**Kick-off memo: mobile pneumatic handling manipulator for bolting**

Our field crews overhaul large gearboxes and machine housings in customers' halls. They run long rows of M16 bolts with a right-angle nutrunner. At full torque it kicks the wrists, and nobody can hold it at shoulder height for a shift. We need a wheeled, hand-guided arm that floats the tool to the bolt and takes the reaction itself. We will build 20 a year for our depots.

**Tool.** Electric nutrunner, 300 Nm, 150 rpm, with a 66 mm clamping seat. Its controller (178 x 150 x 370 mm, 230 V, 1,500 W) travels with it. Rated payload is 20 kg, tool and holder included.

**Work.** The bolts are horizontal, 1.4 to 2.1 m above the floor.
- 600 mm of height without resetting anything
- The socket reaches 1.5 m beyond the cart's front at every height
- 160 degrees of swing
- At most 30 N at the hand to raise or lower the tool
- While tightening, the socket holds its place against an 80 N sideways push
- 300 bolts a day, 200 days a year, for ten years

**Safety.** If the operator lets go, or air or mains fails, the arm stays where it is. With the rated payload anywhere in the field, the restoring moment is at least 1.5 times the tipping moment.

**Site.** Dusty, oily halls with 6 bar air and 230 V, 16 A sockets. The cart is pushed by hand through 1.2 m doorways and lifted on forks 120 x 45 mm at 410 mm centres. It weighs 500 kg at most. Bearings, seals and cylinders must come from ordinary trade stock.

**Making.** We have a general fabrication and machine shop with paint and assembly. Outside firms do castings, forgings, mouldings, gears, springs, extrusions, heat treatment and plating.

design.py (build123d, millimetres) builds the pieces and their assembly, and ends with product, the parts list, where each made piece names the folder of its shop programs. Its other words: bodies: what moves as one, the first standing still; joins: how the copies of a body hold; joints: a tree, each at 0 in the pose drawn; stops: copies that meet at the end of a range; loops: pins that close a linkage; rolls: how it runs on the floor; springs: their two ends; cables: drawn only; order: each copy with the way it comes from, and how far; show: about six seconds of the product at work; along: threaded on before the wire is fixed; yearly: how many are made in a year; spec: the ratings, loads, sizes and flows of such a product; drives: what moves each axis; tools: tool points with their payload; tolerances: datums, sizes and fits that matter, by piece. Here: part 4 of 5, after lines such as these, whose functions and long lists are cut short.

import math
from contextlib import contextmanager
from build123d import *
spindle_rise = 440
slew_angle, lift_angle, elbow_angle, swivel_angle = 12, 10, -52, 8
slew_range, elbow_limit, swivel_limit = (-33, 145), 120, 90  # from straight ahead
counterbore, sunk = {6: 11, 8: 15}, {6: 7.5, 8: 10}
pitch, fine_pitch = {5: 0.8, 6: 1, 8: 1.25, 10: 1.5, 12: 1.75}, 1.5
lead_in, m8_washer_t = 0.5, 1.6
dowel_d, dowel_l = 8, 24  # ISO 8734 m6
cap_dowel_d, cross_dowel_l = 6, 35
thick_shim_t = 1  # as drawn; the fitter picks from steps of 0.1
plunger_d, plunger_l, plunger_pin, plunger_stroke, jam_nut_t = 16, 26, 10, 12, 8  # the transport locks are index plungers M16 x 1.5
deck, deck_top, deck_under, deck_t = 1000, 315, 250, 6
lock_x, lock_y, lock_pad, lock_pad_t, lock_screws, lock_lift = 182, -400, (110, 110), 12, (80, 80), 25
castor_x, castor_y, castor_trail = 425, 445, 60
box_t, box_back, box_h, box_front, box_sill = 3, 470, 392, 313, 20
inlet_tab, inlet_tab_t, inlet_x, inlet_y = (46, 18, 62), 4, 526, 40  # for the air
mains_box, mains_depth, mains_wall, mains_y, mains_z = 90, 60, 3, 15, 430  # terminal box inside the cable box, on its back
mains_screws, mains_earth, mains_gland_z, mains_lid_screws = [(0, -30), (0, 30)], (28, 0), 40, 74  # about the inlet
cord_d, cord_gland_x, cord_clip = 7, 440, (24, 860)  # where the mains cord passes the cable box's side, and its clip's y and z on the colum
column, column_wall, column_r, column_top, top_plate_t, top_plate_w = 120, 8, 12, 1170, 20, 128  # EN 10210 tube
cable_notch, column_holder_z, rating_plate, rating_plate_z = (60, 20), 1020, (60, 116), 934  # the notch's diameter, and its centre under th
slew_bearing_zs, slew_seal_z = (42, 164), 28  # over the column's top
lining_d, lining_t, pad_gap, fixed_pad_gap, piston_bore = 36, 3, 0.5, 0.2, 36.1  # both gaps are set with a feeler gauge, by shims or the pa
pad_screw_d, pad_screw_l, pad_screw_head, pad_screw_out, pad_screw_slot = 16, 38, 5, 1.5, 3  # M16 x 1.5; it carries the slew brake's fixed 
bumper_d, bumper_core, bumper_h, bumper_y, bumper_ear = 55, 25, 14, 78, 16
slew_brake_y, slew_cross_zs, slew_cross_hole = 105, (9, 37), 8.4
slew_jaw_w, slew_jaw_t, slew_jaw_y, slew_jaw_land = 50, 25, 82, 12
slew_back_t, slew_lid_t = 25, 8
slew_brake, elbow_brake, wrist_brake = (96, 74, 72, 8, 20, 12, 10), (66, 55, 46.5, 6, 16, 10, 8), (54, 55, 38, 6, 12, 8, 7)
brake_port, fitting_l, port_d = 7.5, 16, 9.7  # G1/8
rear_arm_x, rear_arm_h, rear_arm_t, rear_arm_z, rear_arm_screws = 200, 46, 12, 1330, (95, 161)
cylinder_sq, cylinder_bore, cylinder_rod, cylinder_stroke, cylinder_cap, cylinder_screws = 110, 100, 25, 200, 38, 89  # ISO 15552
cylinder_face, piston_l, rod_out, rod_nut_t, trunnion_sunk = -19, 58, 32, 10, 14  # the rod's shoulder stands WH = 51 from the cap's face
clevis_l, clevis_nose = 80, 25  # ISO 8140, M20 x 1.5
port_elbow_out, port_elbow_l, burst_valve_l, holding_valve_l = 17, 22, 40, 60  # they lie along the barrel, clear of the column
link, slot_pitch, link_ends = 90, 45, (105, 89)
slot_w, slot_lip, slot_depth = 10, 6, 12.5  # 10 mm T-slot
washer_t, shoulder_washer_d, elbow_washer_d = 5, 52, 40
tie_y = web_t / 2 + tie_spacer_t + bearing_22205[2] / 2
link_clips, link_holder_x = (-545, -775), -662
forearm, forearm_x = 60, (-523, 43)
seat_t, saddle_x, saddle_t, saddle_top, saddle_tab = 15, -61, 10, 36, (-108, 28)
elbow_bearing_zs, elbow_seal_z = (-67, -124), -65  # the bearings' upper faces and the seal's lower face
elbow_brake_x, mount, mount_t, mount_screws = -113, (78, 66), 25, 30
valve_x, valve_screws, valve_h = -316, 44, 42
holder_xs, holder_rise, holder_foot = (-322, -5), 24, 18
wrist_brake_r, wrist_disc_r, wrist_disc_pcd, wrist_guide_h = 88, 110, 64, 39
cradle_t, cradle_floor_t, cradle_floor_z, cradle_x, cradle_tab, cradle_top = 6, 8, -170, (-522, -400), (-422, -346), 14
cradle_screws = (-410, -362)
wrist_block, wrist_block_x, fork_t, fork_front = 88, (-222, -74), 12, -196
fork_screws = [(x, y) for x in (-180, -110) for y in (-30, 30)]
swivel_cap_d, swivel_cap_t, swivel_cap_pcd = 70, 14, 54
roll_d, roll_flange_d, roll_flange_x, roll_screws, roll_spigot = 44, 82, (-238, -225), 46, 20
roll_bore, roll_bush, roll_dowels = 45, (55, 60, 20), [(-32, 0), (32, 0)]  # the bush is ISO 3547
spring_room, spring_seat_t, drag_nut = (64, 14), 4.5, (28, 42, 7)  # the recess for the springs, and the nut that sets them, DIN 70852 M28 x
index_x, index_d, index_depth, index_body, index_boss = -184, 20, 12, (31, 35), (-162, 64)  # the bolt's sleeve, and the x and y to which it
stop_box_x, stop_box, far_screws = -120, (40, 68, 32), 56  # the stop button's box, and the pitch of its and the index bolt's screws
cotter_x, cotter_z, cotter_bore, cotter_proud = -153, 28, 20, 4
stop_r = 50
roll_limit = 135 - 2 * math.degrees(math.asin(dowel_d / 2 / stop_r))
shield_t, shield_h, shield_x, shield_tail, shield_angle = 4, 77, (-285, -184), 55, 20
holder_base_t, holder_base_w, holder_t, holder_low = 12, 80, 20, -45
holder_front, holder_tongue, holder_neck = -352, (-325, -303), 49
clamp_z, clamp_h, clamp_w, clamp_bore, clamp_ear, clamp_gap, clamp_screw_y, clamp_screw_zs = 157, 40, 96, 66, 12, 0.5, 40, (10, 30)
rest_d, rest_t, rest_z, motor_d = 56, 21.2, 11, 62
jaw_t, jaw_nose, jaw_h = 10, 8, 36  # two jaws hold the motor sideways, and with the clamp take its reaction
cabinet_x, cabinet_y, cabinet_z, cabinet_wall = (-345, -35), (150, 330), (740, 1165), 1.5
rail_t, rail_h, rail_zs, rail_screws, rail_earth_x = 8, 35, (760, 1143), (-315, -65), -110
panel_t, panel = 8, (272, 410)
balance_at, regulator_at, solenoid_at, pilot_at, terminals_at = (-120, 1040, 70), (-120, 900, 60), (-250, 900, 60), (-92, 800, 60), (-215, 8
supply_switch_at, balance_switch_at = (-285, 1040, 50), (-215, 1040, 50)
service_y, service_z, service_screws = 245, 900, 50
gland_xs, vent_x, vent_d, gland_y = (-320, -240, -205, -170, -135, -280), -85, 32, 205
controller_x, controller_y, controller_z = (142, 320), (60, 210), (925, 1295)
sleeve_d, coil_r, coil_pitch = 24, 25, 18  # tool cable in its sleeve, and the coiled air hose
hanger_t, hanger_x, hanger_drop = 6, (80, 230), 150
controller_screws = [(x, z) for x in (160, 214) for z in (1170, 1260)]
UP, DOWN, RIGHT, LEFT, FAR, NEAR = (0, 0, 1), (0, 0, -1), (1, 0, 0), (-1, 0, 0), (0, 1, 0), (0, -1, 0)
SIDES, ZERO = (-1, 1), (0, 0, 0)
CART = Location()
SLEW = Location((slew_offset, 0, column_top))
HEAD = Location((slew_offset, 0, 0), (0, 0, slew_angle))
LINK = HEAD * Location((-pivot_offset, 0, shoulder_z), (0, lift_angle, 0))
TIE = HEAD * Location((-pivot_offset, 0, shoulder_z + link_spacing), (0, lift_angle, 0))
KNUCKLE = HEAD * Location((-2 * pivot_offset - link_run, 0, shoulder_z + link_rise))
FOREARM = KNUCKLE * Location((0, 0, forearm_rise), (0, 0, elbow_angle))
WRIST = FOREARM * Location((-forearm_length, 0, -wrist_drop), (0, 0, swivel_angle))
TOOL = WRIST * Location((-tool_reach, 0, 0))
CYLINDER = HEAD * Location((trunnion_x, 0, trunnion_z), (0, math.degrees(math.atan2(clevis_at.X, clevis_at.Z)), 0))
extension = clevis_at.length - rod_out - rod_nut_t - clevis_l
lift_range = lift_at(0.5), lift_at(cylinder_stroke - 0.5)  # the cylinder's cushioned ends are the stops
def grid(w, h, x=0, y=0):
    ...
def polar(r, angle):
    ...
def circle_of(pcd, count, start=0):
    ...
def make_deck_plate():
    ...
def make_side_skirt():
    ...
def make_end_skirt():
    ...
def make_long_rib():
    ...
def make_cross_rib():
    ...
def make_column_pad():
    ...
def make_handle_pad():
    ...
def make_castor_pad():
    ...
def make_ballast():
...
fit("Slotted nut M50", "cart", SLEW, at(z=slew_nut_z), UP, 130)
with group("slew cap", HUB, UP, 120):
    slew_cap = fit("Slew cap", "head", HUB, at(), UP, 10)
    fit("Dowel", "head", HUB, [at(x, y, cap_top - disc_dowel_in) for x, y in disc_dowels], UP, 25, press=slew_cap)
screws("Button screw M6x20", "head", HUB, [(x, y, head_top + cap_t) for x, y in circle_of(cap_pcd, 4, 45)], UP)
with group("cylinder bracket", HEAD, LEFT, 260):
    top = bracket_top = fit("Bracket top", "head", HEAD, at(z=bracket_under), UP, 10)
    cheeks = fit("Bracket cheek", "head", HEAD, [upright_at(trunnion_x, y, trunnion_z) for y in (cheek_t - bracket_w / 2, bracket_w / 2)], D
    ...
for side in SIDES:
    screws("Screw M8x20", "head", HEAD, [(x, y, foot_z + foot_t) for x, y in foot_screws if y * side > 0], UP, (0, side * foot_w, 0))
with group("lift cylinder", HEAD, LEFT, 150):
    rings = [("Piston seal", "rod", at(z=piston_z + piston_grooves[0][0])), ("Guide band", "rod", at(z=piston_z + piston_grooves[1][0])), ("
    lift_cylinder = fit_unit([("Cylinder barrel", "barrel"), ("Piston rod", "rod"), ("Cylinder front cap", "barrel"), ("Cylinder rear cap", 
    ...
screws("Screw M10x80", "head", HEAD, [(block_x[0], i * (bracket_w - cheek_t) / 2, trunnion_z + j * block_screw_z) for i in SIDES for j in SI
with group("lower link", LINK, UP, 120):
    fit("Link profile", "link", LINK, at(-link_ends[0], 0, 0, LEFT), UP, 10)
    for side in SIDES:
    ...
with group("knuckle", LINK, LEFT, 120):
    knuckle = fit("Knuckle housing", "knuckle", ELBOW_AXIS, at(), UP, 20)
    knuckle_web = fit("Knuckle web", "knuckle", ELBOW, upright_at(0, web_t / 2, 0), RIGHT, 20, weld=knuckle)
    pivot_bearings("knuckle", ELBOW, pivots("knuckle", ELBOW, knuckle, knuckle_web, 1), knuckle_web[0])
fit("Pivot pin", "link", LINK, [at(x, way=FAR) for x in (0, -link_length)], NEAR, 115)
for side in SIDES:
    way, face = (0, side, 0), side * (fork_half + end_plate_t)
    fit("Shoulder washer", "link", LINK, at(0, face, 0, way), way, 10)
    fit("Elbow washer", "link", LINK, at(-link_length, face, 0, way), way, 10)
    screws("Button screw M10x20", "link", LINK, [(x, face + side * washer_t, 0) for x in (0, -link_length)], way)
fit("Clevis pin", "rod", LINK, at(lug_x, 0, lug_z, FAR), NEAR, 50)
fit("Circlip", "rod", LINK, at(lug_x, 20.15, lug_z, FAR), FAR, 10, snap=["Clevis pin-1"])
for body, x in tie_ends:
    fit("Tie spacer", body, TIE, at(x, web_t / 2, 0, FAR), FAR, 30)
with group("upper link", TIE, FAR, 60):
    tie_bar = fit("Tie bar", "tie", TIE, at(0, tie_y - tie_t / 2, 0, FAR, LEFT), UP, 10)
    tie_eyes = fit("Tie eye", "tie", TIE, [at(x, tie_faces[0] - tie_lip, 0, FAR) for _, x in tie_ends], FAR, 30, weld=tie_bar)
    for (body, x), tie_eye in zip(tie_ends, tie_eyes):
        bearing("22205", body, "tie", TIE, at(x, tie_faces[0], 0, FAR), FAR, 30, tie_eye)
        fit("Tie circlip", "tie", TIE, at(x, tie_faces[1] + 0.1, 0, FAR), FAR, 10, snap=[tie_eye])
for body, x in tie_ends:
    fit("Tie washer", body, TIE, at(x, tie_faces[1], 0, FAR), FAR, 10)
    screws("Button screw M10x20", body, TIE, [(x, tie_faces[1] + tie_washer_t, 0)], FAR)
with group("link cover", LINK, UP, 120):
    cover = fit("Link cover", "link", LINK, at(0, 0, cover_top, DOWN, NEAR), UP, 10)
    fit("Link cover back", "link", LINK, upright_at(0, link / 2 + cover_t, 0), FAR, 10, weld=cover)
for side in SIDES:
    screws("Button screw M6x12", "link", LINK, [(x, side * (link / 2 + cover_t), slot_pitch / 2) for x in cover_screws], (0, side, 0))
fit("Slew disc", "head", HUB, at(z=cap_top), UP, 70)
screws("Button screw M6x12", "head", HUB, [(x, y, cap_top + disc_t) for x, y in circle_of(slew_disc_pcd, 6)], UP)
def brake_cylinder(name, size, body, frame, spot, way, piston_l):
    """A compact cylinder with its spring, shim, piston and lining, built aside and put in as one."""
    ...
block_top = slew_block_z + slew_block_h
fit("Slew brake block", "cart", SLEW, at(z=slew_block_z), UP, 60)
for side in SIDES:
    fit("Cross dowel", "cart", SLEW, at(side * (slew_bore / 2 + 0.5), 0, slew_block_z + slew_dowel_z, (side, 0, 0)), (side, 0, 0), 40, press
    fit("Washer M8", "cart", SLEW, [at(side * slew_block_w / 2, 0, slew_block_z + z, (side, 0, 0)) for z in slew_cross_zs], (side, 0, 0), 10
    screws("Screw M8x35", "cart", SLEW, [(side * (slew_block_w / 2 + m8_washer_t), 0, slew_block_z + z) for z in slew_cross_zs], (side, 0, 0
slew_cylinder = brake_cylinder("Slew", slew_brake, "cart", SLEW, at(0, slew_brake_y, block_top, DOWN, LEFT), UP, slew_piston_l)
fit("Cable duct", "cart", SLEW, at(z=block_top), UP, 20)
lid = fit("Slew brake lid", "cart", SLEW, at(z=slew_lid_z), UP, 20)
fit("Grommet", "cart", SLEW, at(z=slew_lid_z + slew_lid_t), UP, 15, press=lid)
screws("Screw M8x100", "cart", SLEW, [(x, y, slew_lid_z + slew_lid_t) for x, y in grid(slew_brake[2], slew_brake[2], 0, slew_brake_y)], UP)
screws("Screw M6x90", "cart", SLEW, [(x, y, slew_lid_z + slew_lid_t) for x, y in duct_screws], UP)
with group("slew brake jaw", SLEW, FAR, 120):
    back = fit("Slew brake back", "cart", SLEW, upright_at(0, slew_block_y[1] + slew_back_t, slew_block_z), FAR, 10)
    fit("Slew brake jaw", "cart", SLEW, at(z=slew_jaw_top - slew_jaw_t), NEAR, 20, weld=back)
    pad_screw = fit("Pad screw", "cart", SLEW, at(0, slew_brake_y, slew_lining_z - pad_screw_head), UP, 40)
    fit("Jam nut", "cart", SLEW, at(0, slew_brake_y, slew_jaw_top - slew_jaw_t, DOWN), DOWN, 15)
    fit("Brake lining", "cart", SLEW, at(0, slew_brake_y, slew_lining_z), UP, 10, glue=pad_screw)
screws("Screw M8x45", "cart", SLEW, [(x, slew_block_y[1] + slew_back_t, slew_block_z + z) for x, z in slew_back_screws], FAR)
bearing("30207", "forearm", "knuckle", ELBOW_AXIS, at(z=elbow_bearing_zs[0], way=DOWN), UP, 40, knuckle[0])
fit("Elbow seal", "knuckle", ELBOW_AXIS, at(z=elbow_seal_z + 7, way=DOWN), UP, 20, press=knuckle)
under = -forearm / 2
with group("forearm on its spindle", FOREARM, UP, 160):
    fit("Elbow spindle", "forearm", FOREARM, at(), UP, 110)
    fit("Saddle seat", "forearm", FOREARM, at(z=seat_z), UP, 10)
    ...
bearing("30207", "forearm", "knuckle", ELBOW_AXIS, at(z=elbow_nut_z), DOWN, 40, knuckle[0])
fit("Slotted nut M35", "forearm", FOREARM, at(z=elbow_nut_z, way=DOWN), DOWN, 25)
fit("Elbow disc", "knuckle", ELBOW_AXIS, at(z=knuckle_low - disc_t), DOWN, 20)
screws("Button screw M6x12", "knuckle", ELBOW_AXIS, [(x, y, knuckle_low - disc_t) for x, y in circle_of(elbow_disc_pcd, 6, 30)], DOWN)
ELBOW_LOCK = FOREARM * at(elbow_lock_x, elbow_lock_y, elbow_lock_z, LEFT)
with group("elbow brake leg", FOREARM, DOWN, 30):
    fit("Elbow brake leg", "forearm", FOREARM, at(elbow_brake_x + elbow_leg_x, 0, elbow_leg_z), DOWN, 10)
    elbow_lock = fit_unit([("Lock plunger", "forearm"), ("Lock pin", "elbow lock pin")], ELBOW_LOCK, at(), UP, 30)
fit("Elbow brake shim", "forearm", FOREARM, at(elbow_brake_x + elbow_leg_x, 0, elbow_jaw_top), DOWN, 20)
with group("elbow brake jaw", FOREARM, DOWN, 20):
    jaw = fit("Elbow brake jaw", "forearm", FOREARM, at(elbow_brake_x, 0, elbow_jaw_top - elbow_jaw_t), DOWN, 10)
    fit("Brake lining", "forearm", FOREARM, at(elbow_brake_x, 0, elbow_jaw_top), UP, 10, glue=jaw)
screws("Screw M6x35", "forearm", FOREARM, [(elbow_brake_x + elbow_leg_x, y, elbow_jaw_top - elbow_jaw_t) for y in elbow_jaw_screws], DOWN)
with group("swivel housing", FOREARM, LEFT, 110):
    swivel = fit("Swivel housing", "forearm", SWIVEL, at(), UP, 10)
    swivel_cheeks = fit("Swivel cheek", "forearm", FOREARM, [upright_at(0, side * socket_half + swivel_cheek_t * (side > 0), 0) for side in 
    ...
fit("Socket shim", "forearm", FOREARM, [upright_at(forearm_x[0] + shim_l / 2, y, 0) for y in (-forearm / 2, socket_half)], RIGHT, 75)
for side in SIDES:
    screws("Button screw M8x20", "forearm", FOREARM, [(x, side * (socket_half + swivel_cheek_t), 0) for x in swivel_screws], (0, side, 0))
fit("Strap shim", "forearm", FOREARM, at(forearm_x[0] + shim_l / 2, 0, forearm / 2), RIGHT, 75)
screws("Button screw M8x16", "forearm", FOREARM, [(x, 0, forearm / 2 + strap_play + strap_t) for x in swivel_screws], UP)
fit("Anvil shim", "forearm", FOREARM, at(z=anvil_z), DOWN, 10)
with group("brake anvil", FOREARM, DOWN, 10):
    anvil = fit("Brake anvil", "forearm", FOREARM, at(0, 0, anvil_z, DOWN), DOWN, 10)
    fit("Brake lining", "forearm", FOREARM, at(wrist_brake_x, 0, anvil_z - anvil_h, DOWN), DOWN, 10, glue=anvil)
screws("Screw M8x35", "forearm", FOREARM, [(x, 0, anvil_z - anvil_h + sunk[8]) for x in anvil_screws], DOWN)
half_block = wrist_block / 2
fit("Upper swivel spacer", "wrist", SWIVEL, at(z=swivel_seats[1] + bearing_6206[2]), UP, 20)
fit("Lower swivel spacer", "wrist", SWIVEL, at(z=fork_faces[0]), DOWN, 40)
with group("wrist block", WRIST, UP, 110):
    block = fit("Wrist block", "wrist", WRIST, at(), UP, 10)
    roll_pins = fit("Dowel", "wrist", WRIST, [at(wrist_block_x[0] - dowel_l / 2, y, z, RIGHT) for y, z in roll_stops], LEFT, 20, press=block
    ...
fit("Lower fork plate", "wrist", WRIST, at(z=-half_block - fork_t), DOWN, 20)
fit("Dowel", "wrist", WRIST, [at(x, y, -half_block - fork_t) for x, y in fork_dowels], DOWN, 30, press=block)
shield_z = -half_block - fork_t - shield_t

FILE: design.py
with group("wrist shield", WRIST, DOWN, 20):
    shield_foot = fit("Shield foot", "wrist", WRIST, at(z=shield_z), UP, 10)
    fit("Wrist shield", "wrist", WRIST, at(shield_x[1], -half_block, shield_z, FAR, LEFT), DOWN, 10, weld=shield_foot)
screws("Button screw M8x30", "wrist", WRIST, [(x, y, shield_z) for x, y in fork_screws], DOWN)
cap_z = half_block + fork_t + swivel_cap_t
fit("Swivel cap", "wrist", WRIST, at(z=half_block + fork_t), UP, 10)
screws("Button screw M10x30", "wrist", WRIST, [(0, 0, cap_z)], UP)
screws("Button screw M5x25", "wrist", WRIST, [(x, y, cap_z) for x, y in circle_of(swivel_cap_pcd, 4, 45)], UP)
fit("Wrist disc", "wrist", WRIST, at(z=wrist_disc_z), DOWN, 20)
fit("Elbow washer", "wrist", WRIST, at(z=wrist_disc_z, way=DOWN), DOWN, 10)
screws("Button screw M10x20", "wrist", WRIST, [(0, 0, wrist_disc_z - washer_t)], DOWN)
screws("Button screw M6x12", "wrist", WRIST, [(x, y, wrist_disc_z) for x, y in circle_of(wrist_disc_pcd, 4, 45)], DOWN)
with group("brake cradle", FOREARM, DOWN, 60):
    floor = fit("Cradle floor", "forearm", FOREARM, at(z=cradle_floor_z - cradle_floor_t), UP, 10)
    for side in SIDES:
        fit("Cradle side", "forearm", FOREARM, upright_at(0, side * forearm / 2 + cradle_t * (side > 0), 0), (0, side, 0), 10, weld=floor)
    wrist_cylinder = brake_cylinder("Wrist", wrist_brake, "forearm", FOREARM, at(wrist_brake_x, 0, wrist_brake_top), UP, wrist_piston_l)
    screws("Screw M6x20", "forearm", FOREARM, [(x, y, cradle_floor_z - cradle_floor_t) for x, y in grid(wrist_brake[2], wrist_brake[2], wrist_brake_x)], DOWN)
    fit("Wrist brake block", "forearm", FOREARM, at(wrist_brake_x, 0, wrist_brake_top), UP, 50)
    screws("Screw M6x40", "forearm", FOREARM, [(x, y, wrist_brake_top + wrist_guide_h - sunk[6]) for x, y in grid(wrist_brake[2], wrist_brake[2], wrist_brake_x)], UP)
for side in SIDES:
    screws("Button screw M8x16", "forearm", FOREARM, [(x, side * (forearm / 2 + cradle_t), 0) for x in cradle_screws], (0, side, 0))

# ---------------------------------------------------------------- holder and nutrunner
holder_face = roll_flange_x[0] - holder_base_t
with group("holder", WRIST, LEFT, 20):
    holder = fit("Holder base", "holder", WRIST, at(holder_face, 0, 0, RIGHT), RIGHT, 10)
    fit("Holder plate", "holder", WRIST, upright_at(0, holder_t / 2, 0), LEFT, 10, weld=holder)
    (roll_dog,) = fit("Dowel", "holder", WRIST, at(holder_face, 0, stop_r, RIGHT), RIGHT, 20, press=holder)
fit("Washer M8", "holder", WRIST, [at(holder_face, y, z, LEFT) for y, z in grid(roll_screws, roll_screws)], LEFT, 10)
screws("Screw M8x25", "holder", WRIST, [(holder_face - m8_washer_t, y, z) for y, z in grid(roll_screws, roll_screws)], LEFT)
fit("Dowel", "holder", WRIST, [at(holder_face, y, z, RIGHT) for y, z in roll_dowels], LEFT, 30, press=[roll_shaft])
for side in SIDES:
    way, face = (0, side, 0), side * (holder_t / 2 + rest_t)
    fit("Tool rest", "holder", WRIST, at(rest_x, side * holder_t / 2, rest_z, way), way, 10)
    fit("Tool jaw", "holder", WRIST, at(rest_x, face, rest_z, way), way, 10)
    screws("Button screw M8x40", "holder", WRIST, [(rest_x, face + side * jaw_t, rest_z)], way)
clamp_seat = fit("Clamp seat", "holder", TOOL, at(z=clamp_z), LEFT, 40)
screws("Button screw M8x40", "holder", WRIST, [(holder_tongue[1], 0, clamp_z + z) for z in clamp_screw_zs], RIGHT)
with group("nutrunner", TOOL, LEFT, 80):
    nutrunner = fit_unit([("Nutrunner", "holder"), ("Tool spindle", "spindle", Location(nose)), ("Reaction plate", "holder"), ("Signal ring", "holder", at(z=tool_ring_z[0])),
                          ("Side handle", "holder", at(z=clamp_z + clamp_h)), ("Tool plug", "holder", at(z=tool_end_z))], TOOL, at(), UP, 10)
NOSE = TOOL * Location(nose)
nut_socket = fit("Socket", "spindle", NOSE, at(), UP, 30)
fit("Socket pin", "spindle", NOSE, at(0, -16, socket_pin_z, FAR), NEAR, 40, press=nut_socket)
clamp_cap = fit("Clamp cap", "holder", TOOL, at(z=clamp_z), LEFT, 40)
screws("Screw M6x25", "holder", TOOL, [(-clamp_ear, side * clamp_screw_y, clamp_z + clamp_h / 2) for side in SIDES], LEFT)
join(nutrunner[:1], "clamp", *clamp_seat, *clamp_cap)

# ---------------------------------------------------------------- cabinet and controller
panel_y = cabinet_y[0] + cabinet_wall + panel_t
fit("Cabinet", "head", HEAD, at(), FAR, 20)
with group("valve panel", HEAD, FAR, 190):
    fit("Valve panel", "head", HEAD, upright_at(0, panel_y, 0), FAR, 10)
    for piece, (x, z, span) in zip(("Balance regulator", "Brake regulator", "Slew brake valve", "Pilot valve", "Pressure switch", "Pressure switch", "Terminal strip"), panel_units):
        fit(piece, "head", HEAD, at(x, panel_y, z, FAR, LEFT), FAR, 10)
        screws("Button screw M5x10", "head", HEAD, [(x + side * span / 2, panel_y + 4, z) for side in SIDES], FAR)
fit("Washer M8", "head", HEAD, [at(x, panel_y, z, FAR) for x in rail_screws for z in rail_zs], FAR, 10)
screws("Button screw M8x20", "head", HEAD, [(x, panel_y + m8_washer_t, z) for x in rail_screws for z in rail_zs], FAR)
fit("Gland", "head", HEAD, [at(x, gland_y, cabinet_z[0], DOWN) for x in gland_xs], DOWN, 15)
fit("Vent", "head", HEAD, at(vent_x, gland_y, cabinet_z[0], DOWN), DOWN, 15)
fit("Gland nut", "head", HEAD, [at(x, gland_y, cabinet_z[0] + cabinet_wall) for x in gland_xs], UP, 12)
fit("Vent nut", "head", HEAD, at(vent_x, gland_y, cabinet_z[0] + cabinet_wall), UP, 12, (0, 150, 0))
SERVICE = HEAD * at(cabinet_x[1], service_y, service_z, RIGHT)
fit("Service unit", "head", SERVICE, at(), UP, 10)
screws("Button screw M6x12", "head", SERVICE, [(side * service_screws / 2, 0, -cabinet_wall) for side in SIDES], DOWN, (150, 0, 0))
DISTRIBUTOR = SERVICE * at(z=-cabinet_wall, way=DOWN)
fit("Distributor", "head", DISTRIBUTOR, at(), UP, 17, (120, 0, 0))
fit("Cabinet lid", "head", HEAD, at(), FAR, 10)

screws("Button screw M5x10", "head", HEAD, [(x, cabinet_y[1], z) for x, z in lid_screws], FAR)

with group("controller", HEAD, FAR, 40):
    fit_unit([("Controller", "head"), ("Display", "head"), ("Stop button", "head", at(controller_x[1] - 34, controller_y[0], controller_z[0] + 36, NEAR)),
              ("Main switch", "head", at(controller_x[0] + 78, controller_y[0] + 3, controller_z[0] + 35, NEAR))], HEAD, at(), UP, 10)
    with group("hanger", HEAD, FAR, 20):
        hanger = fit("Controller hanger", "head", HEAD, at(0, rear_arm_t / 2 + 2 * hanger_t + hanger_shelf / 2, hanger_z, UP, FAR), FAR, 20)
        fit("Weld nut M8", "head", HEAD, [at(x, rear_arm_t / 2 + hanger_t, rear_arm_z, FAR) for x in rear_arm_screws], FAR, 15, weld=hanger)
    screws("Button screw M6x16", "head", HEAD, [(x, controller_y[1] + hanger_t, z) for x, z in controller_screws], FAR)
screws("Button screw M8x25", "head", HEAD, [(rear_arm_screws[0], -rear_arm_t / 2, rear_arm_z)], NEAR)
fit("Star knob", "head", HEAD, at(rear_arm_screws[1], -rear_arm_t / 2, rear_arm_z, NEAR), NEAR, 30)

inlet_z = deck_under + 4 + inlet_tab_t
fit("Air inlet", "cart", CART, at(inlet_x, inlet_y, inlet_z), UP, 30, (60, 0, 0))
fit("Gland nut", "cart", CART, at(inlet_x, inlet_y, inlet_z - inlet_tab_t, DOWN), DOWN, 25)

# ================================================================ product
YELLOW, DARK, ZINC, SILVER, BLACK = "#e09a08 paint", "#1e1f22 paint", "zinc steel", "aluminium", "black plastic"
S235, S355, C45, CRMO = "mild steel S235", "structural steel S355", "steel C45", "alloy steel 42CrMo4"
AL, HARD_AL, SHEET_AL, PROFILE, STAINLESS = "aluminium 6061-T6", "aluminium 7075-T6", "aluminium 5052-H32", "aluminium 6063-T6", "stainless steel 420"
SHIM, SPRING, NBR = "stainless steel 304", "spring steel", "rubber NBR"
pieces = {}


def made(material, finish, *names):
    pieces.update({name: {"folder": name.lower().replace(" ", "_"), "material": material, "finish": finish} for name in names})


def bought(name, sold_as, finish=ZINC, grams=None, material=None, threads=()):
    pieces[name] = {"bought": sold_as, "finish": finish, **({"grams": grams} if grams else {}), **({"material": material} if material else {}), **({"threads": list(threads)} if threads else {})}


def thread(d, start, end, male=False, lead=None):
    return {"male": male, "d": d, "pitch": lead or pitch[d], "from": start, "to": end}


made(S235, YELLOW, "Deck plate", "Column pad", "Handle pad", "Cross rib", "Long rib", "End skirt", "Side skirt", "Castor pad", "Fork pocket", "Lock pad", "Inlet tab", "Ballast", "Foot guard", "Handle base", "Handle post",
     "Handle bar", "Cable box", "Box lip", "Column flange", "Column", "Pivot gusset", "Head foot", "Front rib", "Side rib", "Rear arm", "Slew brake back", "Slew brake jaw", "Slew brake lid",
     "Bracket top", "Bracket cheek", "Bracket front", "Cabinet upright", "Cabinet rail", "Wrist shield", "Shield foot", "Lug plate", "Lug", "Link cover", "Link cover back", "Saddle seat", "Elbow brake jaw", "Slew cap")
made(S355, YELLOW, "Controller hanger")  # the cold-forming grade S355MC, which bends on a radius of its thickness
made(S355, YELLOW, "Column top", "Head housing", "Head web", "Cross tube", "Knuckle housing", "Knuckle web", "Shoulder plate", "Elbow plate", "Tie bar", "Tie eye", "Saddle plate", "Swivel housing", "Swivel cheek",
     "Fork bridge", "Saddle lid", "Upper strap", "Lower strap", "Holder base", "Holder plate")
made(CRMO, "blackened steel", "Slew spindle", "Roll shaft")
made(CRMO, YELLOW, "Elbow spindle")
made(C45, "blackened steel", "Pivot pin", "Swivel pin", "Shoulder washer")
made(C45, YELLOW, "Tie pin")
made(C45, ZINC, "Pivot spacer", "Pivot sleeve", "Tie spacer", "Tie washer", "Elbow washer", "Upper swivel spacer", "Lower swivel spacer", "Slew brake piston", "Elbow brake piston", "Wrist brake piston",
     "Pad screw", "Spring seat")
made(STAINLESS, "stainless steel", "Slew disc", "Elbow disc", "Wrist disc")
made(AL, SILVER, "Slew brake block", "Elbow brake block", "Elbow brake leg", "Wrist brake block", "Trunnion block", "Valve panel")
made(AL, YELLOW, "Brake mount", "Brake anvil", "Swivel cap")
made(HARD_AL, YELLOW, "Wrist block", "Upper fork plate", "Lower fork plate")
made(SHEET_AL, YELLOW, "Cradle floor", "Cradle side")
made(AL, DARK, "Clamp seat", "Clamp cap", "Tool rest")
made(S355, DARK, "Tool jaw")
made(PROFILE, SILVER, "Link profile", "Forearm profile", "Cable duct")
made("brass C360", "brass", "Cotter")
made("phosphor bronze", "bronze", "Trunnion bush")
made(SHIM, "stainless steel", "Fork shim", "Socket shim", "Strap shim", "Anvil shim", "Elbow brake shim")
made(SPRING, "steel", "Slew brake spring", "Arm brake spring")
made(NBR, "black rubber", "Swivel buffer")

for name in places:
    kind, _, size = name.rpartition(" M")
    if standard := {"Screw": "ISO4762", "Button screw": "ISO7380", "Countersunk screw": "ISO10642", "Washer": "ISO7089", "Nut": "ISO4032", "Lock nut": "ISO7040"}.get(kind):
        bought(name, f"{standard} M{size}")
bought("Axle bolt", "ISO4017 M12x120")
bought("Rod nut", "ISO4035 M20x1.5")
bought("Jam nut", "ISO4035 M16x1.5")
bought("Gland", "GLAND M16", "grey plastic")
bought("Gland nut", "gland lock nut M16 x 1.5", "grey plastic", 2, "PA6", [thread(16, (0, 0, 0), (0, 0, 5), lead=1.5)])
bought("Vent", "louvred enclosure vent M32 x 1.5", "grey plastic", 18, "PA6", [thread(vent_d, ZERO, (0, 0, -10), True, fine_pitch)])
bought("Vent nut", "gland lock nut M32 x 1.5", "grey plastic", 5, "PA6", [thread(vent_d, ZERO, (0, 0, 6), lead=fine_pitch)])
bought("Cable bush", "plastic cable bush 28 x 35 x 12", BLACK, 5, "PA6")
bought("Rating plate", "self-adhesive blank rating plate 60 x 116", SILVER, 9, SHEET_AL)
bought("Grommet", "slit rubber cable bush 24 x 32", "black rubber", 6, "rubber")
bought("Earth lug", "serrated ring terminal M6, 2.5 mm2", ZINC, 2, "copper")
bought("Weld nut M8", "hexagon weld nut DIN 929 M8", YELLOW, 6, "steel", [thread(8, ZERO, (0, 0, 6.5))])
bought("Dowel", f"hardened dowel pin ISO 8734 {dowel_d} m6 x {dowel_l}", "steel", 9, "bearing steel 100Cr6")
bought("Cap dowel", f"hardened dowel pin ISO 8734 {cap_dowel_d} m6 x {dowel_l}", "steel", 5, "bearing steel 100Cr6")
bought("Cross dowel", f"hardened dowel pin ISO 8735 {dowel_d} m6 x {cross_dowel_l}, tapped for a puller", "steel", 13, "bearing steel 100Cr6")
for d in (6, 8):
    bought(f"Slot nut M{d}", f"T-slot nut with spring ball, slot 10, M{d}", ZINC, 16, "steel", [thread(d, (0, 0, -1.5), (0, 0, 0.5 - slot_depth))])
for number, sold_as, *weights in (("22205", "sealed spherical roller bearing 22205-2RS, 25 x 52 x 23", 140, 110), ("6206", "ball bearing 6206-2RS", 100, 100), ("6006", "ball bearing 6006-2RS", 60, 60),
                                  ("30210", "tapered roller bearing 30210", 380, 160), ("30207", "tapered roller bearing 30207", 230, 90)):
    for ring, grams in zip(("inner", "outer"), weights):
        bought(f"Bearing {number} {ring} ring", sold_as, "steel", grams, "bearing steel 100Cr6")
bought("Slotted nut M50", "self-locking slotted nut M50 x 1.5", "steel", 140, "steel", [thread(50, (0, 0, 0), (0, 0, 11), lead=1.5)])
bought("Slotted nut M35", "self-locking slotted nut M35 x 1.5", "steel", 55, "steel", [thread(35, (0, 0, 0), (0, 0, 8), lead=1.5)])
bought("Slotted nut M28", "self-locking slotted nut M28 x 1.5", "steel", 36, "steel", [thread(drag_nut[0], ZERO, (0, 0, drag_nut[2]), lead=fine_pitch)])
bought("Slew seal", "radial shaft seal 60 x 90 x 8", "black rubber", 35, "rubber NBR")
bought("Elbow seal", "radial shaft seal 55 x 72 x 7", "black rubber", 18, "rubber NBR")
bought("Lug bush", "lined bronze bush 20 x 23 x 20", "bronze", 17, "phosphor bronze")
bought("Roll bush", "lined bronze bush 55 x 60 x 20", "bronze", 78, "phosphor bronze")
bought("Brake lining", "moulded friction lining disc 36 x 3, friction 0.45", "dark grey plastic", 6, "phenolic laminate")
bought("Drag ring", "moulded friction lining ring 82 x 62 x 3, friction 0.45", "dark grey plastic", 13, "phenolic laminate")
bought("Disc spring", "disc spring DIN 2093 C 56 x 28.5 x 1.5, free height 3.45", "blackened steel", 22, SPRING)
BUFFER = "polyurethane stop buffer 25 x 25 with M8 stud"
bought("Elbow stop", BUFFER, "black rubber", 13, "TPU")
bought("Elbow stop stud", BUFFER, ZINC, 12, "steel", [thread(8, ZERO, (0, 0, -saddle_t), True)])
BUMPER = f"polyurethane bumper ring {bumper_d} x {bumper_h} on a steel core"
bought("Bumper core", BUMPER, ZINC, 40, "steel")
bought("Bumper tyre", BUMPER, "black rubber", 29, "TPU")
bought("Grip", "handle grip for 22 mm tube", "black rubber", 80, "rubber")
bought("Fixed castor fork", "fixed castor bracket for a 200 mm wheel", ZINC, 1400, "steel")
bought("Swivel castor plate", "swivel castor bracket for a 200 mm wheel", ZINC, 1000, "steel")
bought("Swivel castor fork", "swivel castor bracket for a 200 mm wheel", ZINC, 1600, "steel")
WHEEL = "polyurethane wheel 200 x 75 with ball bearings, 800 kg"
bought("Wheel tread", WHEEL, "#b8863a plastic", 750, "TPU")
bought("Wheel centre", WHEEL, "#45474c paint", 4200, "cast iron")
bought("Wheel sleeve", WHEEL, ZINC, 150, "steel")
bought("Floor lock body", "floor lock with tread and release pedals", ZINC, 1700, "steel")
bought("Floor lock foot", "floor lock with tread and release pedals", ZINC, 1100, "steel")
LIFT = "low-friction pneumatic cylinder ISO 15552, 100 bore x 200 stroke, with front trunnion, 10 bar"
bought("Cylinder barrel", LIFT, SILVER, 1900, PROFILE, [thread(10, (x, y, z), (x, y, z + deep)) for x, y in cap_screws for z, deep in ((barrel_top, -26), (barrel_low, 26))])
bought("Cylinder front cap", LIFT, "#6f7378 paint", 2900, "aluminium A380", [thread(21, (-cylinder_sq / 2, 0, port_z), (15 - cylinder_sq / 2, 0, port_z), lead=1.814)])
bought("Cylinder rear cap", LIFT, "#8d949c paint", 950, "aluminium A380", [thread(21, (cylinder_sq / 2, 0, rear_port_z), (cylinder_sq / 2 - 15, 0, rear_port_z), lead=1.814)])
bought("Piston rod", LIFT, "chrome", 1920, C45, [thread(20, (0, 0, rod_out + extension), (0, 0, rod_out + extension + 40), True, 1.5)])
bought("Piston seal", LIFT, "black rubber", 15, "rubber NBR")
bought("Guide band", LIFT, "white plastic", 20, "acetal (POM)")
bought("Rod seal", LIFT, "green plastic", 4, "TPU")
G_HALF = thread(21, ZERO, (0, 0, -12), True, 1.814)
bought("Silencer", "exhaust throttle with silencer G1/2", "#1848b0 plastic", 20, "HDPE", [G_HALF])
bought("Port elbow", "banjo elbow G1/2", "chrome", 170, "brass C360", [G_HALF, thread(21, (port_elbow_l, 0, port_elbow_out), (port_elbow_l - 13, 0, port_elbow_out), lead=1.814)])
bought("Burst valve", "hose burst valve G1/2, shuts above 400 l/min out of the cylinder", "chrome", 70, AL, [G_HALF, thread(21, (0, 0, burst_valve_l), (0, 0, burst_valve_l - 13), lead=1.814)])
bought("Holding valve", "pilot-operated 2/2 blocking valve G1/2, normally closed both ways, 10 mm push-in", "chrome", 190, "brass C360", [G_HALF])
bought("Clevis", "rod clevis ISO 8140 M20 x 1.5", ZINC, 600, "steel", [thread(20, (0, 0, -clevis_l), (0, 0, 40 - clevis_l), lead=1.5)])
bought("Clevis pin", "clevis pin 20 x 44", ZINC, 125, "steel")
bought("Circlip", "circlip DIN 471 20 x 1.2", "blackened steel", 2, "spring steel")
bought("Tie circlip", "circlip DIN 472 52 x 2", "blackened steel", 8, SPRING)
for name, size, bore, stroke, grams in (("Slew", slew_brake, 80, 20, 1250), ("Elbow", elbow_brake, 50, 10, 450), ("Wrist", wrist_brake, 40, 10, 340)):
    sold_as = f"compact pneumatic cylinder ISO 21287, {bore} bore x {stroke} stroke, double-acting"
    tapped = [thread(6, (x, y, z), (x, y, z + deep)) for x, y in grid(size[2], size[2]) for z, deep in ((-size[1], 18), (0, -18))] if size is wrist_brake else []
    ports = [thread(port_d, (size[0] / 2, 0, z), (size[0] / 2 - 7, 0, z), lead=0.907) for z in brake_ports(size)]
    bought(f"{name} brake cylinder", sold_as, SILVER, grams, PROFILE, ports + tapped)
    bought(f"{name} brake rod", sold_as, "chrome", grams // 4, "stainless steel 304", [thread(size[5], (0, 0, size[6]), (0, 0, size[6] - 16))])
    bought(f"{name} piston shim", f"shim ring DIN 988 {size[5]} x {size[5] + 6} x {thick_shim_t}", "steel", 1, "steel")
VALVE = "5/2 solenoid valve G1/8, spring return, with twin outlets, 24 V 3 W"
bought("Brake valve", VALVE, SILVER, 170, AL)
bought("Valve coil", VALVE, BLACK, 130, "PA6-GF30")
bought("Cable holder", "conduit holder for 24 mm sleeve", "#3c4448 plastic", 15, "PA6")
bought("Tube clip", "tube clip 6 mm", BLACK, 4, "PA6")
bought("Cord clip", "cable clamp 7 mm", BLACK, 4, "PA6")
bought("Mains box", "die-cast terminal box 90 x 90 x 60, IP65", "#6f7378 paint", 220, "aluminium A380",
       [thread(5, (x, y, mains_rim), (x, y, mains_rim - 12)) for x, y in grid(mains_lid_screws, mains_lid_screws)])
bought("Mains lid", "terminal box lid 90 x 90 with gasket", "#6f7378 paint", 65, "aluminium A380")
bought("Cabinet", "steel enclosure 425 x 310 x 180", "#b9bec4 paint", 4600, "steel DC01", [thread(5, (x, cabinet_rim, z), (x, cabinet_rim - 14, z)) for x, z in lid_screws])
bought("Cabinet lid", "enclosure lid 425 x 310 with gasket", "#b9bec4 paint", 1700, "steel DC01")
bought("Balance regulator", "precision relieving pressure regulator G1/4 with gauge, lockable knob and two outlets, 0.1 to 6 bar", "#8d949c paint", 450, "aluminium A380")
bought("Brake regulator", "pressure regulator G1/8 with gauge, inlet check valve and two outlets", "#8d949c paint", 220, "aluminium A380")
bought("Slew brake valve", "5/2 panel solenoid valve G1/8, spring return, 24 V 3 W", SILVER, 230, AL)
bought("Pilot valve", "3/2 panel solenoid valve G1/8, normally closed, 24 V 3 W", SILVER, 200, AL)
bought("Pressure switch", "window pressure switch 1 to 10 bar, 24 V", BLACK, 90, "PA6-GF30")
bought("Terminal strip", "terminal strip, 7 poles, 2.5 mm2", "grey plastic", 110, "PA6 V0")
bought("Service unit", "air service unit G1/4: lockable dump valve, filter regulator and gauge", "#8d949c paint", 700, "aluminium A380",
       [thread(6, (side * service_screws / 2, 0, 0), (side * service_screws / 2, 0, 14)) for side in SIDES] + [thread(13.2, (0, 0, 0), (0, 0, 14), lead=1.337)])
bought("Distributor", "push-in distributor G1/4, four outlets", "chrome", 45, "brass C360", [thread(13.2, (0, 0, 0), (0, 0, -11), True, 1.337)])
bought("Air inlet", "bulkhead quick coupling plug DN 7.2, M16 x 1.5, for 8 mm hose", "brass", 45, "brass C360", [thread(16, ZERO, (0, 0, -20), True, fine_pitch)])
bought("Mains inlet", "keyed 3-pole mains appliance inlet with sprung flap, IP44, M16 x 1.5, 250 V 16 A", BLACK, 25, "PA6 V0", [thread(16, ZERO, (0, 0, -20), True, fine_pitch)])
bought("Push-in fitting", "push-in fitting G1/8 for 6 mm tube", "chrome", 9, "brass C360", [thread(port_d, ZERO, (0, 0, -5), True, 0.907)])
bought("Socket", "impact socket 24 mm, 3/4 inch drive", "blackened steel", 210, CRMO)
bought("Socket pin", "socket retaining pin, spring type, 4 x 32", "blackened steel", 2, "spring steel")
CONTROLLER = "tightening controller 230 V 1500 W with main switch, 10 A fuse, servo stage, 24 V supply, safety relay, display and emergency stop"
bought("Controller", CONTROLLER, "#1c1d22 paint", 10500, AL, [thread(6, (x, controller_y[1], z), (x, controller_y[1] - 12, z)) for x, z in controller_screws])
bought("Display", CONTROLLER, "#3d4f5c plastic", 200, "PC")
bought("Stop button", CONTROLLER, "#b01828 plastic", 30, "PA6")
bought("Main switch", CONTROLLER, "#b01828 plastic", 20, "PA6")
bought("Star knob", "star knob M8 x 25", BLACK, 30, "steel", [thread(8, (0, 0, 0), (0, 0, -25), True)])
bought("Clamp lever", "adjustable clamp lever M8 x 63", BLACK, 110, "steel", [thread(8, (0, 0, -20), (0, 0, -63), True)])
PLUNGER = "heavy precision index bolt, sprung, with rest position, hardened 20 mm pin, flanged 31 mm guide sleeve and 24 V position sensor"
bought("Index plunger", PLUNGER, "blackened steel", 240, "steel")
bought("Index pin", PLUNGER, BLACK, 240, "steel")
TRANSPORT_LOCK = "index plunger M16 x 1.5, sprung, with rest position, hardened 10 mm pin and 12 mm stroke"
bought("Lock plunger", TRANSPORT_LOCK, "blackened steel", 45, "steel", [thread(plunger_d, ZERO, (0, 0, -plunger_l), True, fine_pitch)])
bought("Lock pin", TRANSPORT_LOCK, BLACK, 45, "steel")
STOP_BOX = "emergency stop button in a box, two break contacts, 24 V"
bought("Wrist stop box", STOP_BOX, "#e09a08 plastic", 60, "PC")
bought("Wrist stop button", STOP_BOX, "#b01828 plastic", 30, "PA6")
TOOL_UNIT = "right-angle electric nutrunner 300 Nm 150 rpm with brushless motor, planetary gearbox, torque transducer and side handle with enabling grip and start trigger"
bought("Nutrunner", TOOL_UNIT, "#26272b paint", 6200, "steel")
bought("Tool spindle", TOOL_UNIT, "blackened steel", 350, "steel")
bought("Reaction plate", TOOL_UNIT, "steel", 400, "steel")
bought("Signal ring", TOOL_UNIT, "#c2a25a plastic", 40, "PC")
bought("Side handle", TOOL_UNIT, DARK, 800, AL)
bought("Tool plug", TOOL_UNIT, "#55585e plastic", 200, "PA6")
pieces["Slew spindle"]["threads"] = [thread(50, (0, 0, slew_thread[0]), (0, 0, slew_thread[1]), True, 1.5)]
pieces["Elbow spindle"]["threads"] = [thread(35, (0, 0, elbow_thread[0]), (0, 0, elbow_thread[1]), True, 1.5)]
pieces["Roll shaft"]["threads"] = [thread(drag_nut[0], (0, 0, roll_thread[0]), (0, 0, roll_thread[1]), True, fine_pitch)]
pieces["Pad screw"]["threads"] = [thread(pad_screw_d, (0, 0, -pad_screw_l), (0, 0, -4), True, fine_pitch)]
pieces["Slew brake jaw"]["threads"] = [thread(pad_screw_d, (0, slew_brake_y, 0), (0, slew_brake_y, slew_jaw_t), lead=fine_pitch)]


def joint(name, kind, on, moves, frame, where, axis, **words):
    return {"name": name, "type": kind, "on": on, "moves": moves, "at": point(frame, *where), "axis": toward(frame, axis), **words}


def brakes(stroke):
    return {f"{name} brake": stroke for name in ("slew", "elbow", "wrist")}


def less(limits, pose):
    return [limit - pose for limit in limits]

joints = [
    # Slew, elbow and swivel are guided by hand. Their axes are vertical, so weight does not turn them; their brakes hold them when the grip is let go
    joint("slew", "hinge", "cart", "head", HUB, (0, 0, sum(slew_bearing_zs) / 2), UP, range=less(slew_range, slew_angle)),
    joint("lift", "hinge", "head", "link", LINK, ZERO, FAR, range=less(lift_range, lift_angle)),
    joint("level", "hinge", "link", "knuckle", ELBOW, ZERO, FAR),
    joint("tie", "hinge", "head", "tie", TIE, (0, tie_y, 0), FAR),
    joint("trunnion", "hinge", "head", "barrel", CYLINDER, ZERO, FAR),
    joint("stroke", "slide", "barrel", "rod", CYLINDER, ZERO, UP, range=[-extension, cylinder_stroke - extension]),
    joint("elbow", "hinge", "knuckle", "forearm", FOREARM, (0, 0, sum(elbow_bearing_zs) / 2), UP, range=less((-elbow_limit, elbow_limit), elbow_angle)),
    joint("swivel", "hinge", "forearm", "wrist", WRIST, ZERO, UP, range=less((-swivel_limit, swivel_limit), swivel_angle)),
    joint("index", "slide", "wrist", "index pin", WRIST, (index_x, half_block, 0), FAR, range=[0, index_stroke], holds_by=index),
    joint("lever", "screw", "wrist", "lever", WRIST, (cotter_x, 0, cotter_z), NEAR, range=[0, 15 * 360], pitch=pitch[8], comes_out=True),
    joint("holder roll", "hinge", "wrist", "holder", WRIST, (cotter_x, 0, 0), RIGHT, range=[-roll_limit, roll_limit], after={"index": index_stroke, "lever": 180}, holds_by=[index[1], roll_shaft]),
    joint("spindle", "hinge", "holder", "spindle", TOOL, (-200, 0, spindle_rise), LEFT),
    joint("slew brake", "slide", "cart", "slew pad", SLEW, (0, slew_brake_y, block_top), DOWN, range=[0, pad_gap]),
    joint("elbow brake", "slide", "forearm", "elbow pad", FOREARM, (elbow_brake_x, 0, elbow_block_top), DOWN, range=[0, pad_gap]),
    joint("wrist brake", "slide", "forearm", "wrist pad", FOREARM, (wrist_brake_x, 0, wrist_brake_top), UP, range=[0, pad_gap]),
    # Before the cart is moved or lifted, the two transport locks are let in: at 5 m/s2 their pins carry 4.1 and 0.9 kN
    joint("slew lock", "slide", "cart", "slew lock pin", SLEW_LOCK, ZERO, DOWN, range=[0, plunger_stroke], after={"slew": -slew_angle}, holds_by=slew_lock),
    joint("elbow lock", "slide", "forearm", "elbow lock pin", ELBOW_LOCK, ZERO, DOWN, range=[0, plunger_stroke], after={"elbow": -elbow_angle}, holds_by=elbow_lock),
    joint("floor lock", "slide", "cart", "lock foot", LOCK, (0, 0, -80), UP, range=[0, lock_lift], holds_by=floor_lock),
    *[joint(f"{hand} castor", "hinge", "cart", f"{hand} castor", CART, (castor_x, j * castor_y, deck_under - 17), UP) for hand, j in (("near", -1), ("far", 1))],
    *[joint(wheel, "hinge", castor, wheel, CART, centre, FAR) for wheel, (castor, centre, _) in axles.items()],
]
stops = [("slew", slew_range[0] - slew_angle, bracket_top[0], bumpers[0]), ("slew", slew_range[1] - slew_angle, bracket_top[0], bumpers[1]),
         ("elbow", -elbow_limit - elbow_angle, elbow_stops[1], knuckle_web[0]), ("elbow", elbow_limit - elbow_angle, elbow_stops[0], knuckle_web[0]),
         ("swivel", -swivel_limit - swivel_angle, swivel_dog, swivel_buffers[0]), ("swivel", swivel_limit - swivel_angle, swivel_dog, swivel_buffers[1]),
         ("holder roll", -roll_limit, roll_dog, roll_pins[0]), ("holder roll", roll_limit, roll_dog, roll_pins[1])]


def cable(d, finish, *runs):
    """runs: (body, frame, station, ...); a station is (x, y, z), with a direction where a port or a holder sets it."""
    stations = [(body, Vector(point(frame, *s[:3])), toward(frame, s[3]) if len(s) > 3 else None) for body, frame, *row in runs for s in row]
    smooth = lambda a, b, c: tuple(((b - a) / (b - a).length ** 2 + (c - b) / (c - b).length ** 2).normalized())
    return {"d": d, "finish": finish, "through": [[body, tuple(p), way or smooth(stations[k - 1][1], p, stations[k + 1][1])] for k, (body, p, way) in enumerate(stations)]}


def coiled(*spine):
    """Stations of a coiled hose round a curve, six to a turn."""
    curve = Edge.make_spline([Vector(p) for p in spine])
    count, stations = 6 * round(curve.length / coil_pitch), []
    for k in range(count + 1):
        axis = Plane(curve @ (k / count), x_dir=(curve % (k / count)).cross(Vector(FAR)), z_dir=curve % (k / count))
        stations.append(tuple(axis.from_local_coords((*polar(coil_r, 60 * k), 0))))
    return stations


def gland(k, way):
    ends = (cabinet_z[0] - 25, cabinet_z[0] + 8)
    return [(gland_xs[k], gland_y, z, way) for z in (ends if way is UP else ends[::-1])]


def socket(k, way):
    return *controller_sockets[k][:2], controller_z[0] - 14, way


def on_panel(unit, x, z, height, way):
    return unit[0] + x, panel_y + height, unit[1] + z, way


def outlet(k, way):
    return cabinet_x[1] - cabinet_wall - 18 * k, service_y, service_z + 20 * way[2], way


def valve_port(x, way):
    return valve_x + x, 22, under - valve_h / 2, way


def slew_tube_turn(beside):
    top = slew_lid_z + 40 + beside
    return (-24, 16, top), (beside - 12, 55, top), (-58, 92 + beside, top + 4)


def slew_brake_port(k):
    return -slew_brake[0] / 2 - fitting_l, slew_brake_y, block_top - brake_ports(slew_brake)[k], RIGHT


SLEEVE, BLUE, TUBE, WIRE, EARTH = "#4d4e54 plastic", "#6f86a8 plastic", "black plastic", "black rubber", "#8fae2a plastic"
clip_y, clip_z = -slot_pitch / 2 - 14, -link / 2 - 7
slew_tube_run = ((-196, 130, 900), (-150, 122, 1200), (-122, 80, 1360), (-128, 55, 1427), (-122, 54, 1500), (-85, 36, 1585))
hose_spine = ((307, 25, 732), (324, -91, 638), (337, -168, 594), (406, -182, 466), (476, -170, 398), (535, -82, 328), (552, -30, 220))  # behind and under the lift cylinder's sweep
sleeve_from_forearm = [
    ("forearm", FOREARM, *[(x + along, 0, z + holder_rise, RIGHT) for x, z in zip(holder_xs, (forearm / 2, saddle_top)) for along in (-10, 10)]),
    ("knuckle", KNUCKLE, (100, -45, 188), (202, -25, 216)),
    ("link", LINK, (-770, 45, 230), (-700, 69, 160), *[(link_holder_x, link / 2 + holder_rise, 18 - slot_pitch / 2 + along, DOWN) for along in (10, -10)], (-648, 72, -107), (-606, 80, -207),
     (-520, 90, -246), (-432, 95, -190)),
    ("head", HEAD, (-432, 95, 1342), (-264, 90, 1539), (-185, 70, 1618)),
    ("cart", SLEW, (-85, 0, slew_lid_z + 88), (0, 0, slew_lid_z + slew_lid_t, DOWN), (0, 0, -top_plate_t, DOWN)),
    ("cart", CART, *[(column / 2 + holder_rise, 0, column_holder_z + along, DOWN) for along in (10, -10)], (76, 0, 880, DOWN), (76, 0, 570, DOWN), (164, 0, 478), (260, 30, 470), (338, 25, 485), (388, -12, 425), (354, -45, 360), (285, -38, 392), (190, 20, 440), (120, 70, 540), (112, 130, 700)),
]

# Supplies. Air: 6 bar from the inlet by the coiled hose, through the service unit to the distributor. Mains: 230 V 10 A from the inlet in its terminal box to the controller.
# From the controller: the servo stage (up to 20 A) feeds the nutrunner's motor, and reads its angle sensor, transducer, enabling grip and start trigger, all through the sleeved cable.
# 24 V 2 A feeds the pilot valve and both brake valves (3 W each) through the safety relay, and reads the two pressure switches, the index bolt's sensor and the wrist's stop button.
# The three valves are fed only while the enabling grip is held and both pressures are in their windows: then the holding valve and the brakes are open, and the arm floats.
# They stay open while the nut runs down, so the socket follows it; at 20 Nm the controller drops the valves, waits 0.2 s, and tightens. It frees the arm when the torque is off.
# A stop button (on the controller and on the wrist) cuts the servo stage and the valves. That, letting go, or losing mains or air shuts the holding valve and closes the brakes;
# their springs keep the standing arm from drifting, and the transport locks hold it while the cart is moved. The burst valve shuts by itself if the lift's tube fails. The spindle starts only with the index bolt home.
# The balance regulator is locked at the pressure that floats this tool. The cabinet holds only 24 V. Platform and head each have an earth screw, and the nutrunner is earthed through its cable.
cables = [
    # tool cable, over the arm and down the hollow slew spindle, with its spare length in the box
    cable(sleeve_d, SLEEVE, ("holder", TOOL, (0, 0, tool_end_z - 104, DOWN)), ("wrist", WRIST, (-345, 0, -490), (-280, 5, -536), (-162, 15, -546)),
          ("forearm", FOREARM, (-618, 20, -513), (-528, 50, -420), (-485, 70, -297), (-455, 85, -150), (-440, 76, -30), (-408, 44, 48)), *sleeve_from_forearm, ("head", HEAD, socket(0, UP))),
    # coiled air hose
    cable(8, "#2f6b58 plastic", ("head", SERVICE, (-22, 0, 78, UP)), ("head", CART, (120, 205, 850), (172, 120, 792)), ("cart", CART, (236, 91, 774), (300, 72, 756), *coiled(*hose_spine), (572, 8, 165)),
          ("cart", CART, (inlet_x, inlet_y, inlet_z - 20, UP))),
    # mains cord: its slack for the slew hangs under the controller; from its clamp on the column it runs inside the hose's coil, and through two glands into the terminal box
    cable(cord_d, WIRE, ("head", HEAD, socket(1, DOWN), (146, 86, 850), (104, 78, 812)), ("cart", CART, (116, 70, 850), (92, 54, 902)), ("cart", CORD_CLIP, *[(along, 14, 7, RIGHT) for along in (-10, 10)]),
          ("cart", CART, (100, 26, 812), (185, 35, 786), (259, 38, 746), *hose_spine[:3], (400, -182, 476), (430, -170, 438)), ("cart", CORD_GLAND, (0, 0, -8, UP), (0, 0, 25, UP)),
          ("cart", MAINS, *[(along - mains_box / 2, 0, mains_gland_z, RIGHT) for along in (-25, 8)], (0, 0, 20 - box_t, DOWN))),
    # earth: inside the terminal box from the inlet to the cart's screw, and from the controller to the head
    cable(3, EARTH, ("cart", MAINS, (5, 2, 20 - box_t, UP), (12, 16, 34), (24, 34, 24)), ("cart", CART_EARTH, (20, 0, 3, LEFT))),
    cable(3, EARTH, ("head", HEAD, socket(1, DOWN), (140, 140, 860), (60, 190, 780), (-20, 175, 712), (-85, 145, 704)), ("head", HEAD_EARTH, (20, 0, 3, LEFT))),
    # 24 V: controller to terminal strip, and on to the slew brake valve, the pilot valve and the pressure switches; to the valve on the forearm; to the wrist's stop button and index sensor
    cable(6, WIRE, ("head", HEAD, socket(2, DOWN), (175, 125, 872), (120, 215, 790), (-30, 245, 690), (-130, 225, 668), *gland(3, UP), on_panel(terminals_at, 36, -22, 34, UP))),
    cable(4, WIRE, ("head", HEAD, on_panel(terminals_at, 0, 22, 24, UP), (-203, 178, 880), (-205, 178, 975), (-230, 180, 996), on_panel(solenoid_at, 0, 70, 22, DOWN))),
    cable(4, WIRE, ("head", HEAD, on_panel(terminals_at, 36, 22, 30, UP), (-160, 208, 862), (-112, 220, 858), on_panel(pilot_at, 0, 55, 38, NEAR))),
    cable(4, WIRE, ("head", HEAD, on_panel(terminals_at, 12, 22, 16, UP), (-192, 170, 900), (-198, 170, 980), (-246, 172, 1020), (-248, 176, 1085), (-266, 180, 1098), on_panel(supply_switch_at, 0, 40, 22, DOWN))),
    cable(4, WIRE, ("head", HEAD, on_panel(terminals_at, 24, 22, 16, UP), (-180, 172, 900), (-176, 174, 1080), (-195, 180, 1104), on_panel(balance_switch_at, 0, 40, 22, DOWN))),
    cable(5, WIRE, ("wrist", WRIST, (stop_box_x + stop_box[0] / 2, half_block + 20, 0, RIGHT), (-62, 100, 0), (-30, 160, -2)),
          ("forearm", FOREARM, (-530, 185, -14), (-475, 145, -8), (-440, 95, 8), (-408, 50, 44)), *sleeve_from_forearm, ("head", HEAD, socket(2, UP))),
    cable(3, WIRE, ("wrist", WRIST * INDEX, (*polar(34, 45), 12, index_sensor)), ("wrist", WRIST, (-143, 70, -37), (stop_box_x - 8, half_block + 20, -stop_box[0] / 2, UP))),
    cable(4, WIRE, ("forearm", FOREARM, (valve_x + 125, 14, under - 16, FAR), (valve_x + 105, 48, -40), (valve_x - 10, 56, -5), (valve_x - 58, 36, 30)), *sleeve_from_forearm, ("head", HEAD, socket(2, UP))),
    # air inside the cabinet
    cable(10, BLUE, ("head", HEAD, outlet(1, UP), (-46, 228, 1000), on_panel(balance_at, 37, 0, 42, LEFT))),
    cable(6, BLUE, ("head", HEAD, outlet(2, UP), (-110, 255, 975), (-240, 228, 968), (-278, 196, 982), on_panel(supply_switch_at, 0, -29, 24, UP))),
    cable(6, BLUE, ("head", HEAD, on_panel(balance_at, 0, -25, 42, DOWN), (-146, 201, 986), (-188, 190, 983), on_panel(balance_switch_at, 0, -29, 24, UP))),
    cable(6, BLUE, ("head", HEAD, outlet(2, DOWN), (-54, 242, 830), (-41, 207, 806), on_panel(pilot_at, 28, 0, 30, LEFT))),
    cable(6, BLUE, ("head", HEAD, outlet(1, DOWN), (-43, 220, 854), (-50, 193, 872), on_panel(regulator_at, 33, 0, 34, LEFT))),
    cable(6, BLUE, ("head", HEAD, on_panel(regulator_at, -33, 0, 34, LEFT), on_panel(solenoid_at, 28, 0, 30, LEFT))),
    # to the holding valve under the piston, and from the pilot valve to its pilot
    cable(10, TUBE, ("head", HEAD, on_panel(balance_at, -37, 0, 42, LEFT), (-208, 228, 1000), (-205, 245, 880), *gland(2, DOWN), (-190, 154, 678), (-177, 112, 714), (-180, 120, 950), (-200, 80, 1050),
                     (-215, 10, 1078), (-200, -45, 1056), (-168, -66, 1000), (-178, -84, 934)), ("barrel", VALVES, (14, -64, holding_ports[0] + 6), (0, -24, holding_ports[0], FAR))),
    cable(6, "#b4b6c4 plastic", ("head", HEAD, on_panel(pilot_at, -28, 0, 30, LEFT), (-142, 197, 785), *gland(4, DOWN), (-142, 170, 678), (-156, 122, 728), (-160, 112, 950), (-178, 60, 1035),
                                 (-185, -20, 1040), (-172, -56, 960), (-162, -86, 887), (-190, -74, 843)), ("barrel", VALVES, (0, -24, holding_ports[1], FAR))),
    # to both ends of the slew brake; they are tied to the tool cable on the slew axis, so the slew only twists them
    cable(6, TUBE, ("head", HEAD, on_panel(solenoid_at, -28, -8, 30, LEFT), (-307, 205, 864), (-265, 215, 800), *gland(1, DOWN), (-228, 172, 684), (-205, 130, 730), *slew_tube_run),
          ("cart", SLEW, *slew_tube_turn(0), (-100, 104, slew_lid_z + 40), (-108, 105, slew_lid_z + 12), slew_brake_port(0))),
    cable(6, TUBE, ("head", HEAD, on_panel(solenoid_at, -28, 8, 30, LEFT), (-316, 208, 876), (-296, 214, 800), *gland(5, DOWN), (-262, 174, 676), (-214, 136, 716), *[(x - 7, y, z) for x, y, z in slew_tube_run]),
          ("cart", SLEW, *slew_tube_turn(7), (-112, 113, slew_lid_z + 22), (-100, 109, slew_lid_z - 48), slew_brake_port(1))),
    # along the lower link to the valve on the forearm, and on to both ends of the elbow and wrist brakes
    cable(6, BLUE, ("head", HEAD, on_panel(regulator_at, 0, -21, 34, DOWN), (-160, 225, 852), (-290, 228, 820), *gland(0, DOWN), (-300, 172, 692), (-225, 112, 708), (-206, 108, 800), (-200, 110, 1150),
                    (-205, 96, 1200), (-244, 66, 1225), (-271, 64, 1282)),
          ("link", LINK, (-225, 60, -54), (-345, 55, -54), *[(x + along, clip_y, clip_z, LEFT) for x in link_clips for along in (10, -10)], (-825, -38, -70), (-875, -36, -132)),
          ("knuckle", KNUCKLE, (115, -15, -211), (55, 10, -243), (1, 40, -230)), ("forearm", FOREARM, (-123, 80, -283), (-160, 80, -232), (-172, 80, -165), (-215, 78, -80), (-280, 60, -53), valve_port(12, NEAR))),
    cable(6, BLUE, ("forearm", FOREARM, valve_port(0, FAR), (-290, 78, -42), (-150, 84, -52), (elbow_brake_x, elbow_brake[0] / 2 + fitting_l, under - mount_t - brake_port, NEAR))),
    cable(6, BLUE, ("forearm", FOREARM, valve_port(-12, FAR), (-305, 84, -64), (-150, 84, -92), (elbow_brake_x, elbow_brake[0] / 2 + fitting_l, elbow_block_top + brake_port, NEAR))),
    cable(6, BLUE, ("forearm", FOREARM, (valve_x - 43, 7, under - valve_h / 2, LEFT), (-394, 7, -78), (-408, 4, -136), (wrist_brake_x + wrist_brake[0] / 2 + fitting_l, 0, cradle_floor_z + brake_port, LEFT))),
    cable(6, BLUE, ("forearm", FOREARM, (valve_x - 43, -7, under - valve_h / 2, LEFT), (-402, -7, -80), (wrist_brake_x + wrist_brake[0] / 2 + fitting_l, 0, wrist_brake_top - brake_port, LEFT))),
]

if __name__ == "__main__":
    assembly = Compound(children=[
        *copies("Deck plate", make_deck_plate()),  # Deck plate
        *copies("Handle pad", make_handle_pad()),  # Handle pad
        *copies("Column pad", make_column_pad()),  # Column pad
        *copies("Cross rib", make_cross_rib()),  # Cross rib
        *copies("Long rib", make_long_rib()),  # Long rib
        *copies("End skirt", make_end_skirt()),  # End skirt
        *copies("Side skirt", make_side_skirt()),  # Side skirt
        *copies("Castor pad", make_castor_pad()),  # Castor pad
        *copies("Ballast", make_ballast()),  # Ballast
        *copies("Inlet tab", make_inlet_tab()),  # Inlet tab
        *copies("Fork pocket", make_fork_pocket()),  # Fork pocket
        *copies("Lock pad", make_lock_pad()),  # Lock pad
        *copies("Fixed castor fork", make_fixed_fork()),  # Fixed castor fork
        *copies("Screw M10x16", make_screw(10, 16)),  # Screw M10x16
        *copies("Wheel tread", make_wheel_tread()),  # Wheel tread
        *copies("Wheel centre", make_wheel_centre()),  # Wheel centre
        *copies("Wheel sleeve", make_axle_sleeve()),  # Wheel sleeve
        *copies("Foot guard", make_foot_guard()),  # Foot guard
        *copies("Axle bolt", make_axle_bolt()),  # Axle bolt
        *copies("Lock nut M12", make_nut(12, 18, 10.8, 3.6)),  # Lock nut M12
        *copies("Swivel castor plate", make_swivel_plate()),  # Swivel castor plate
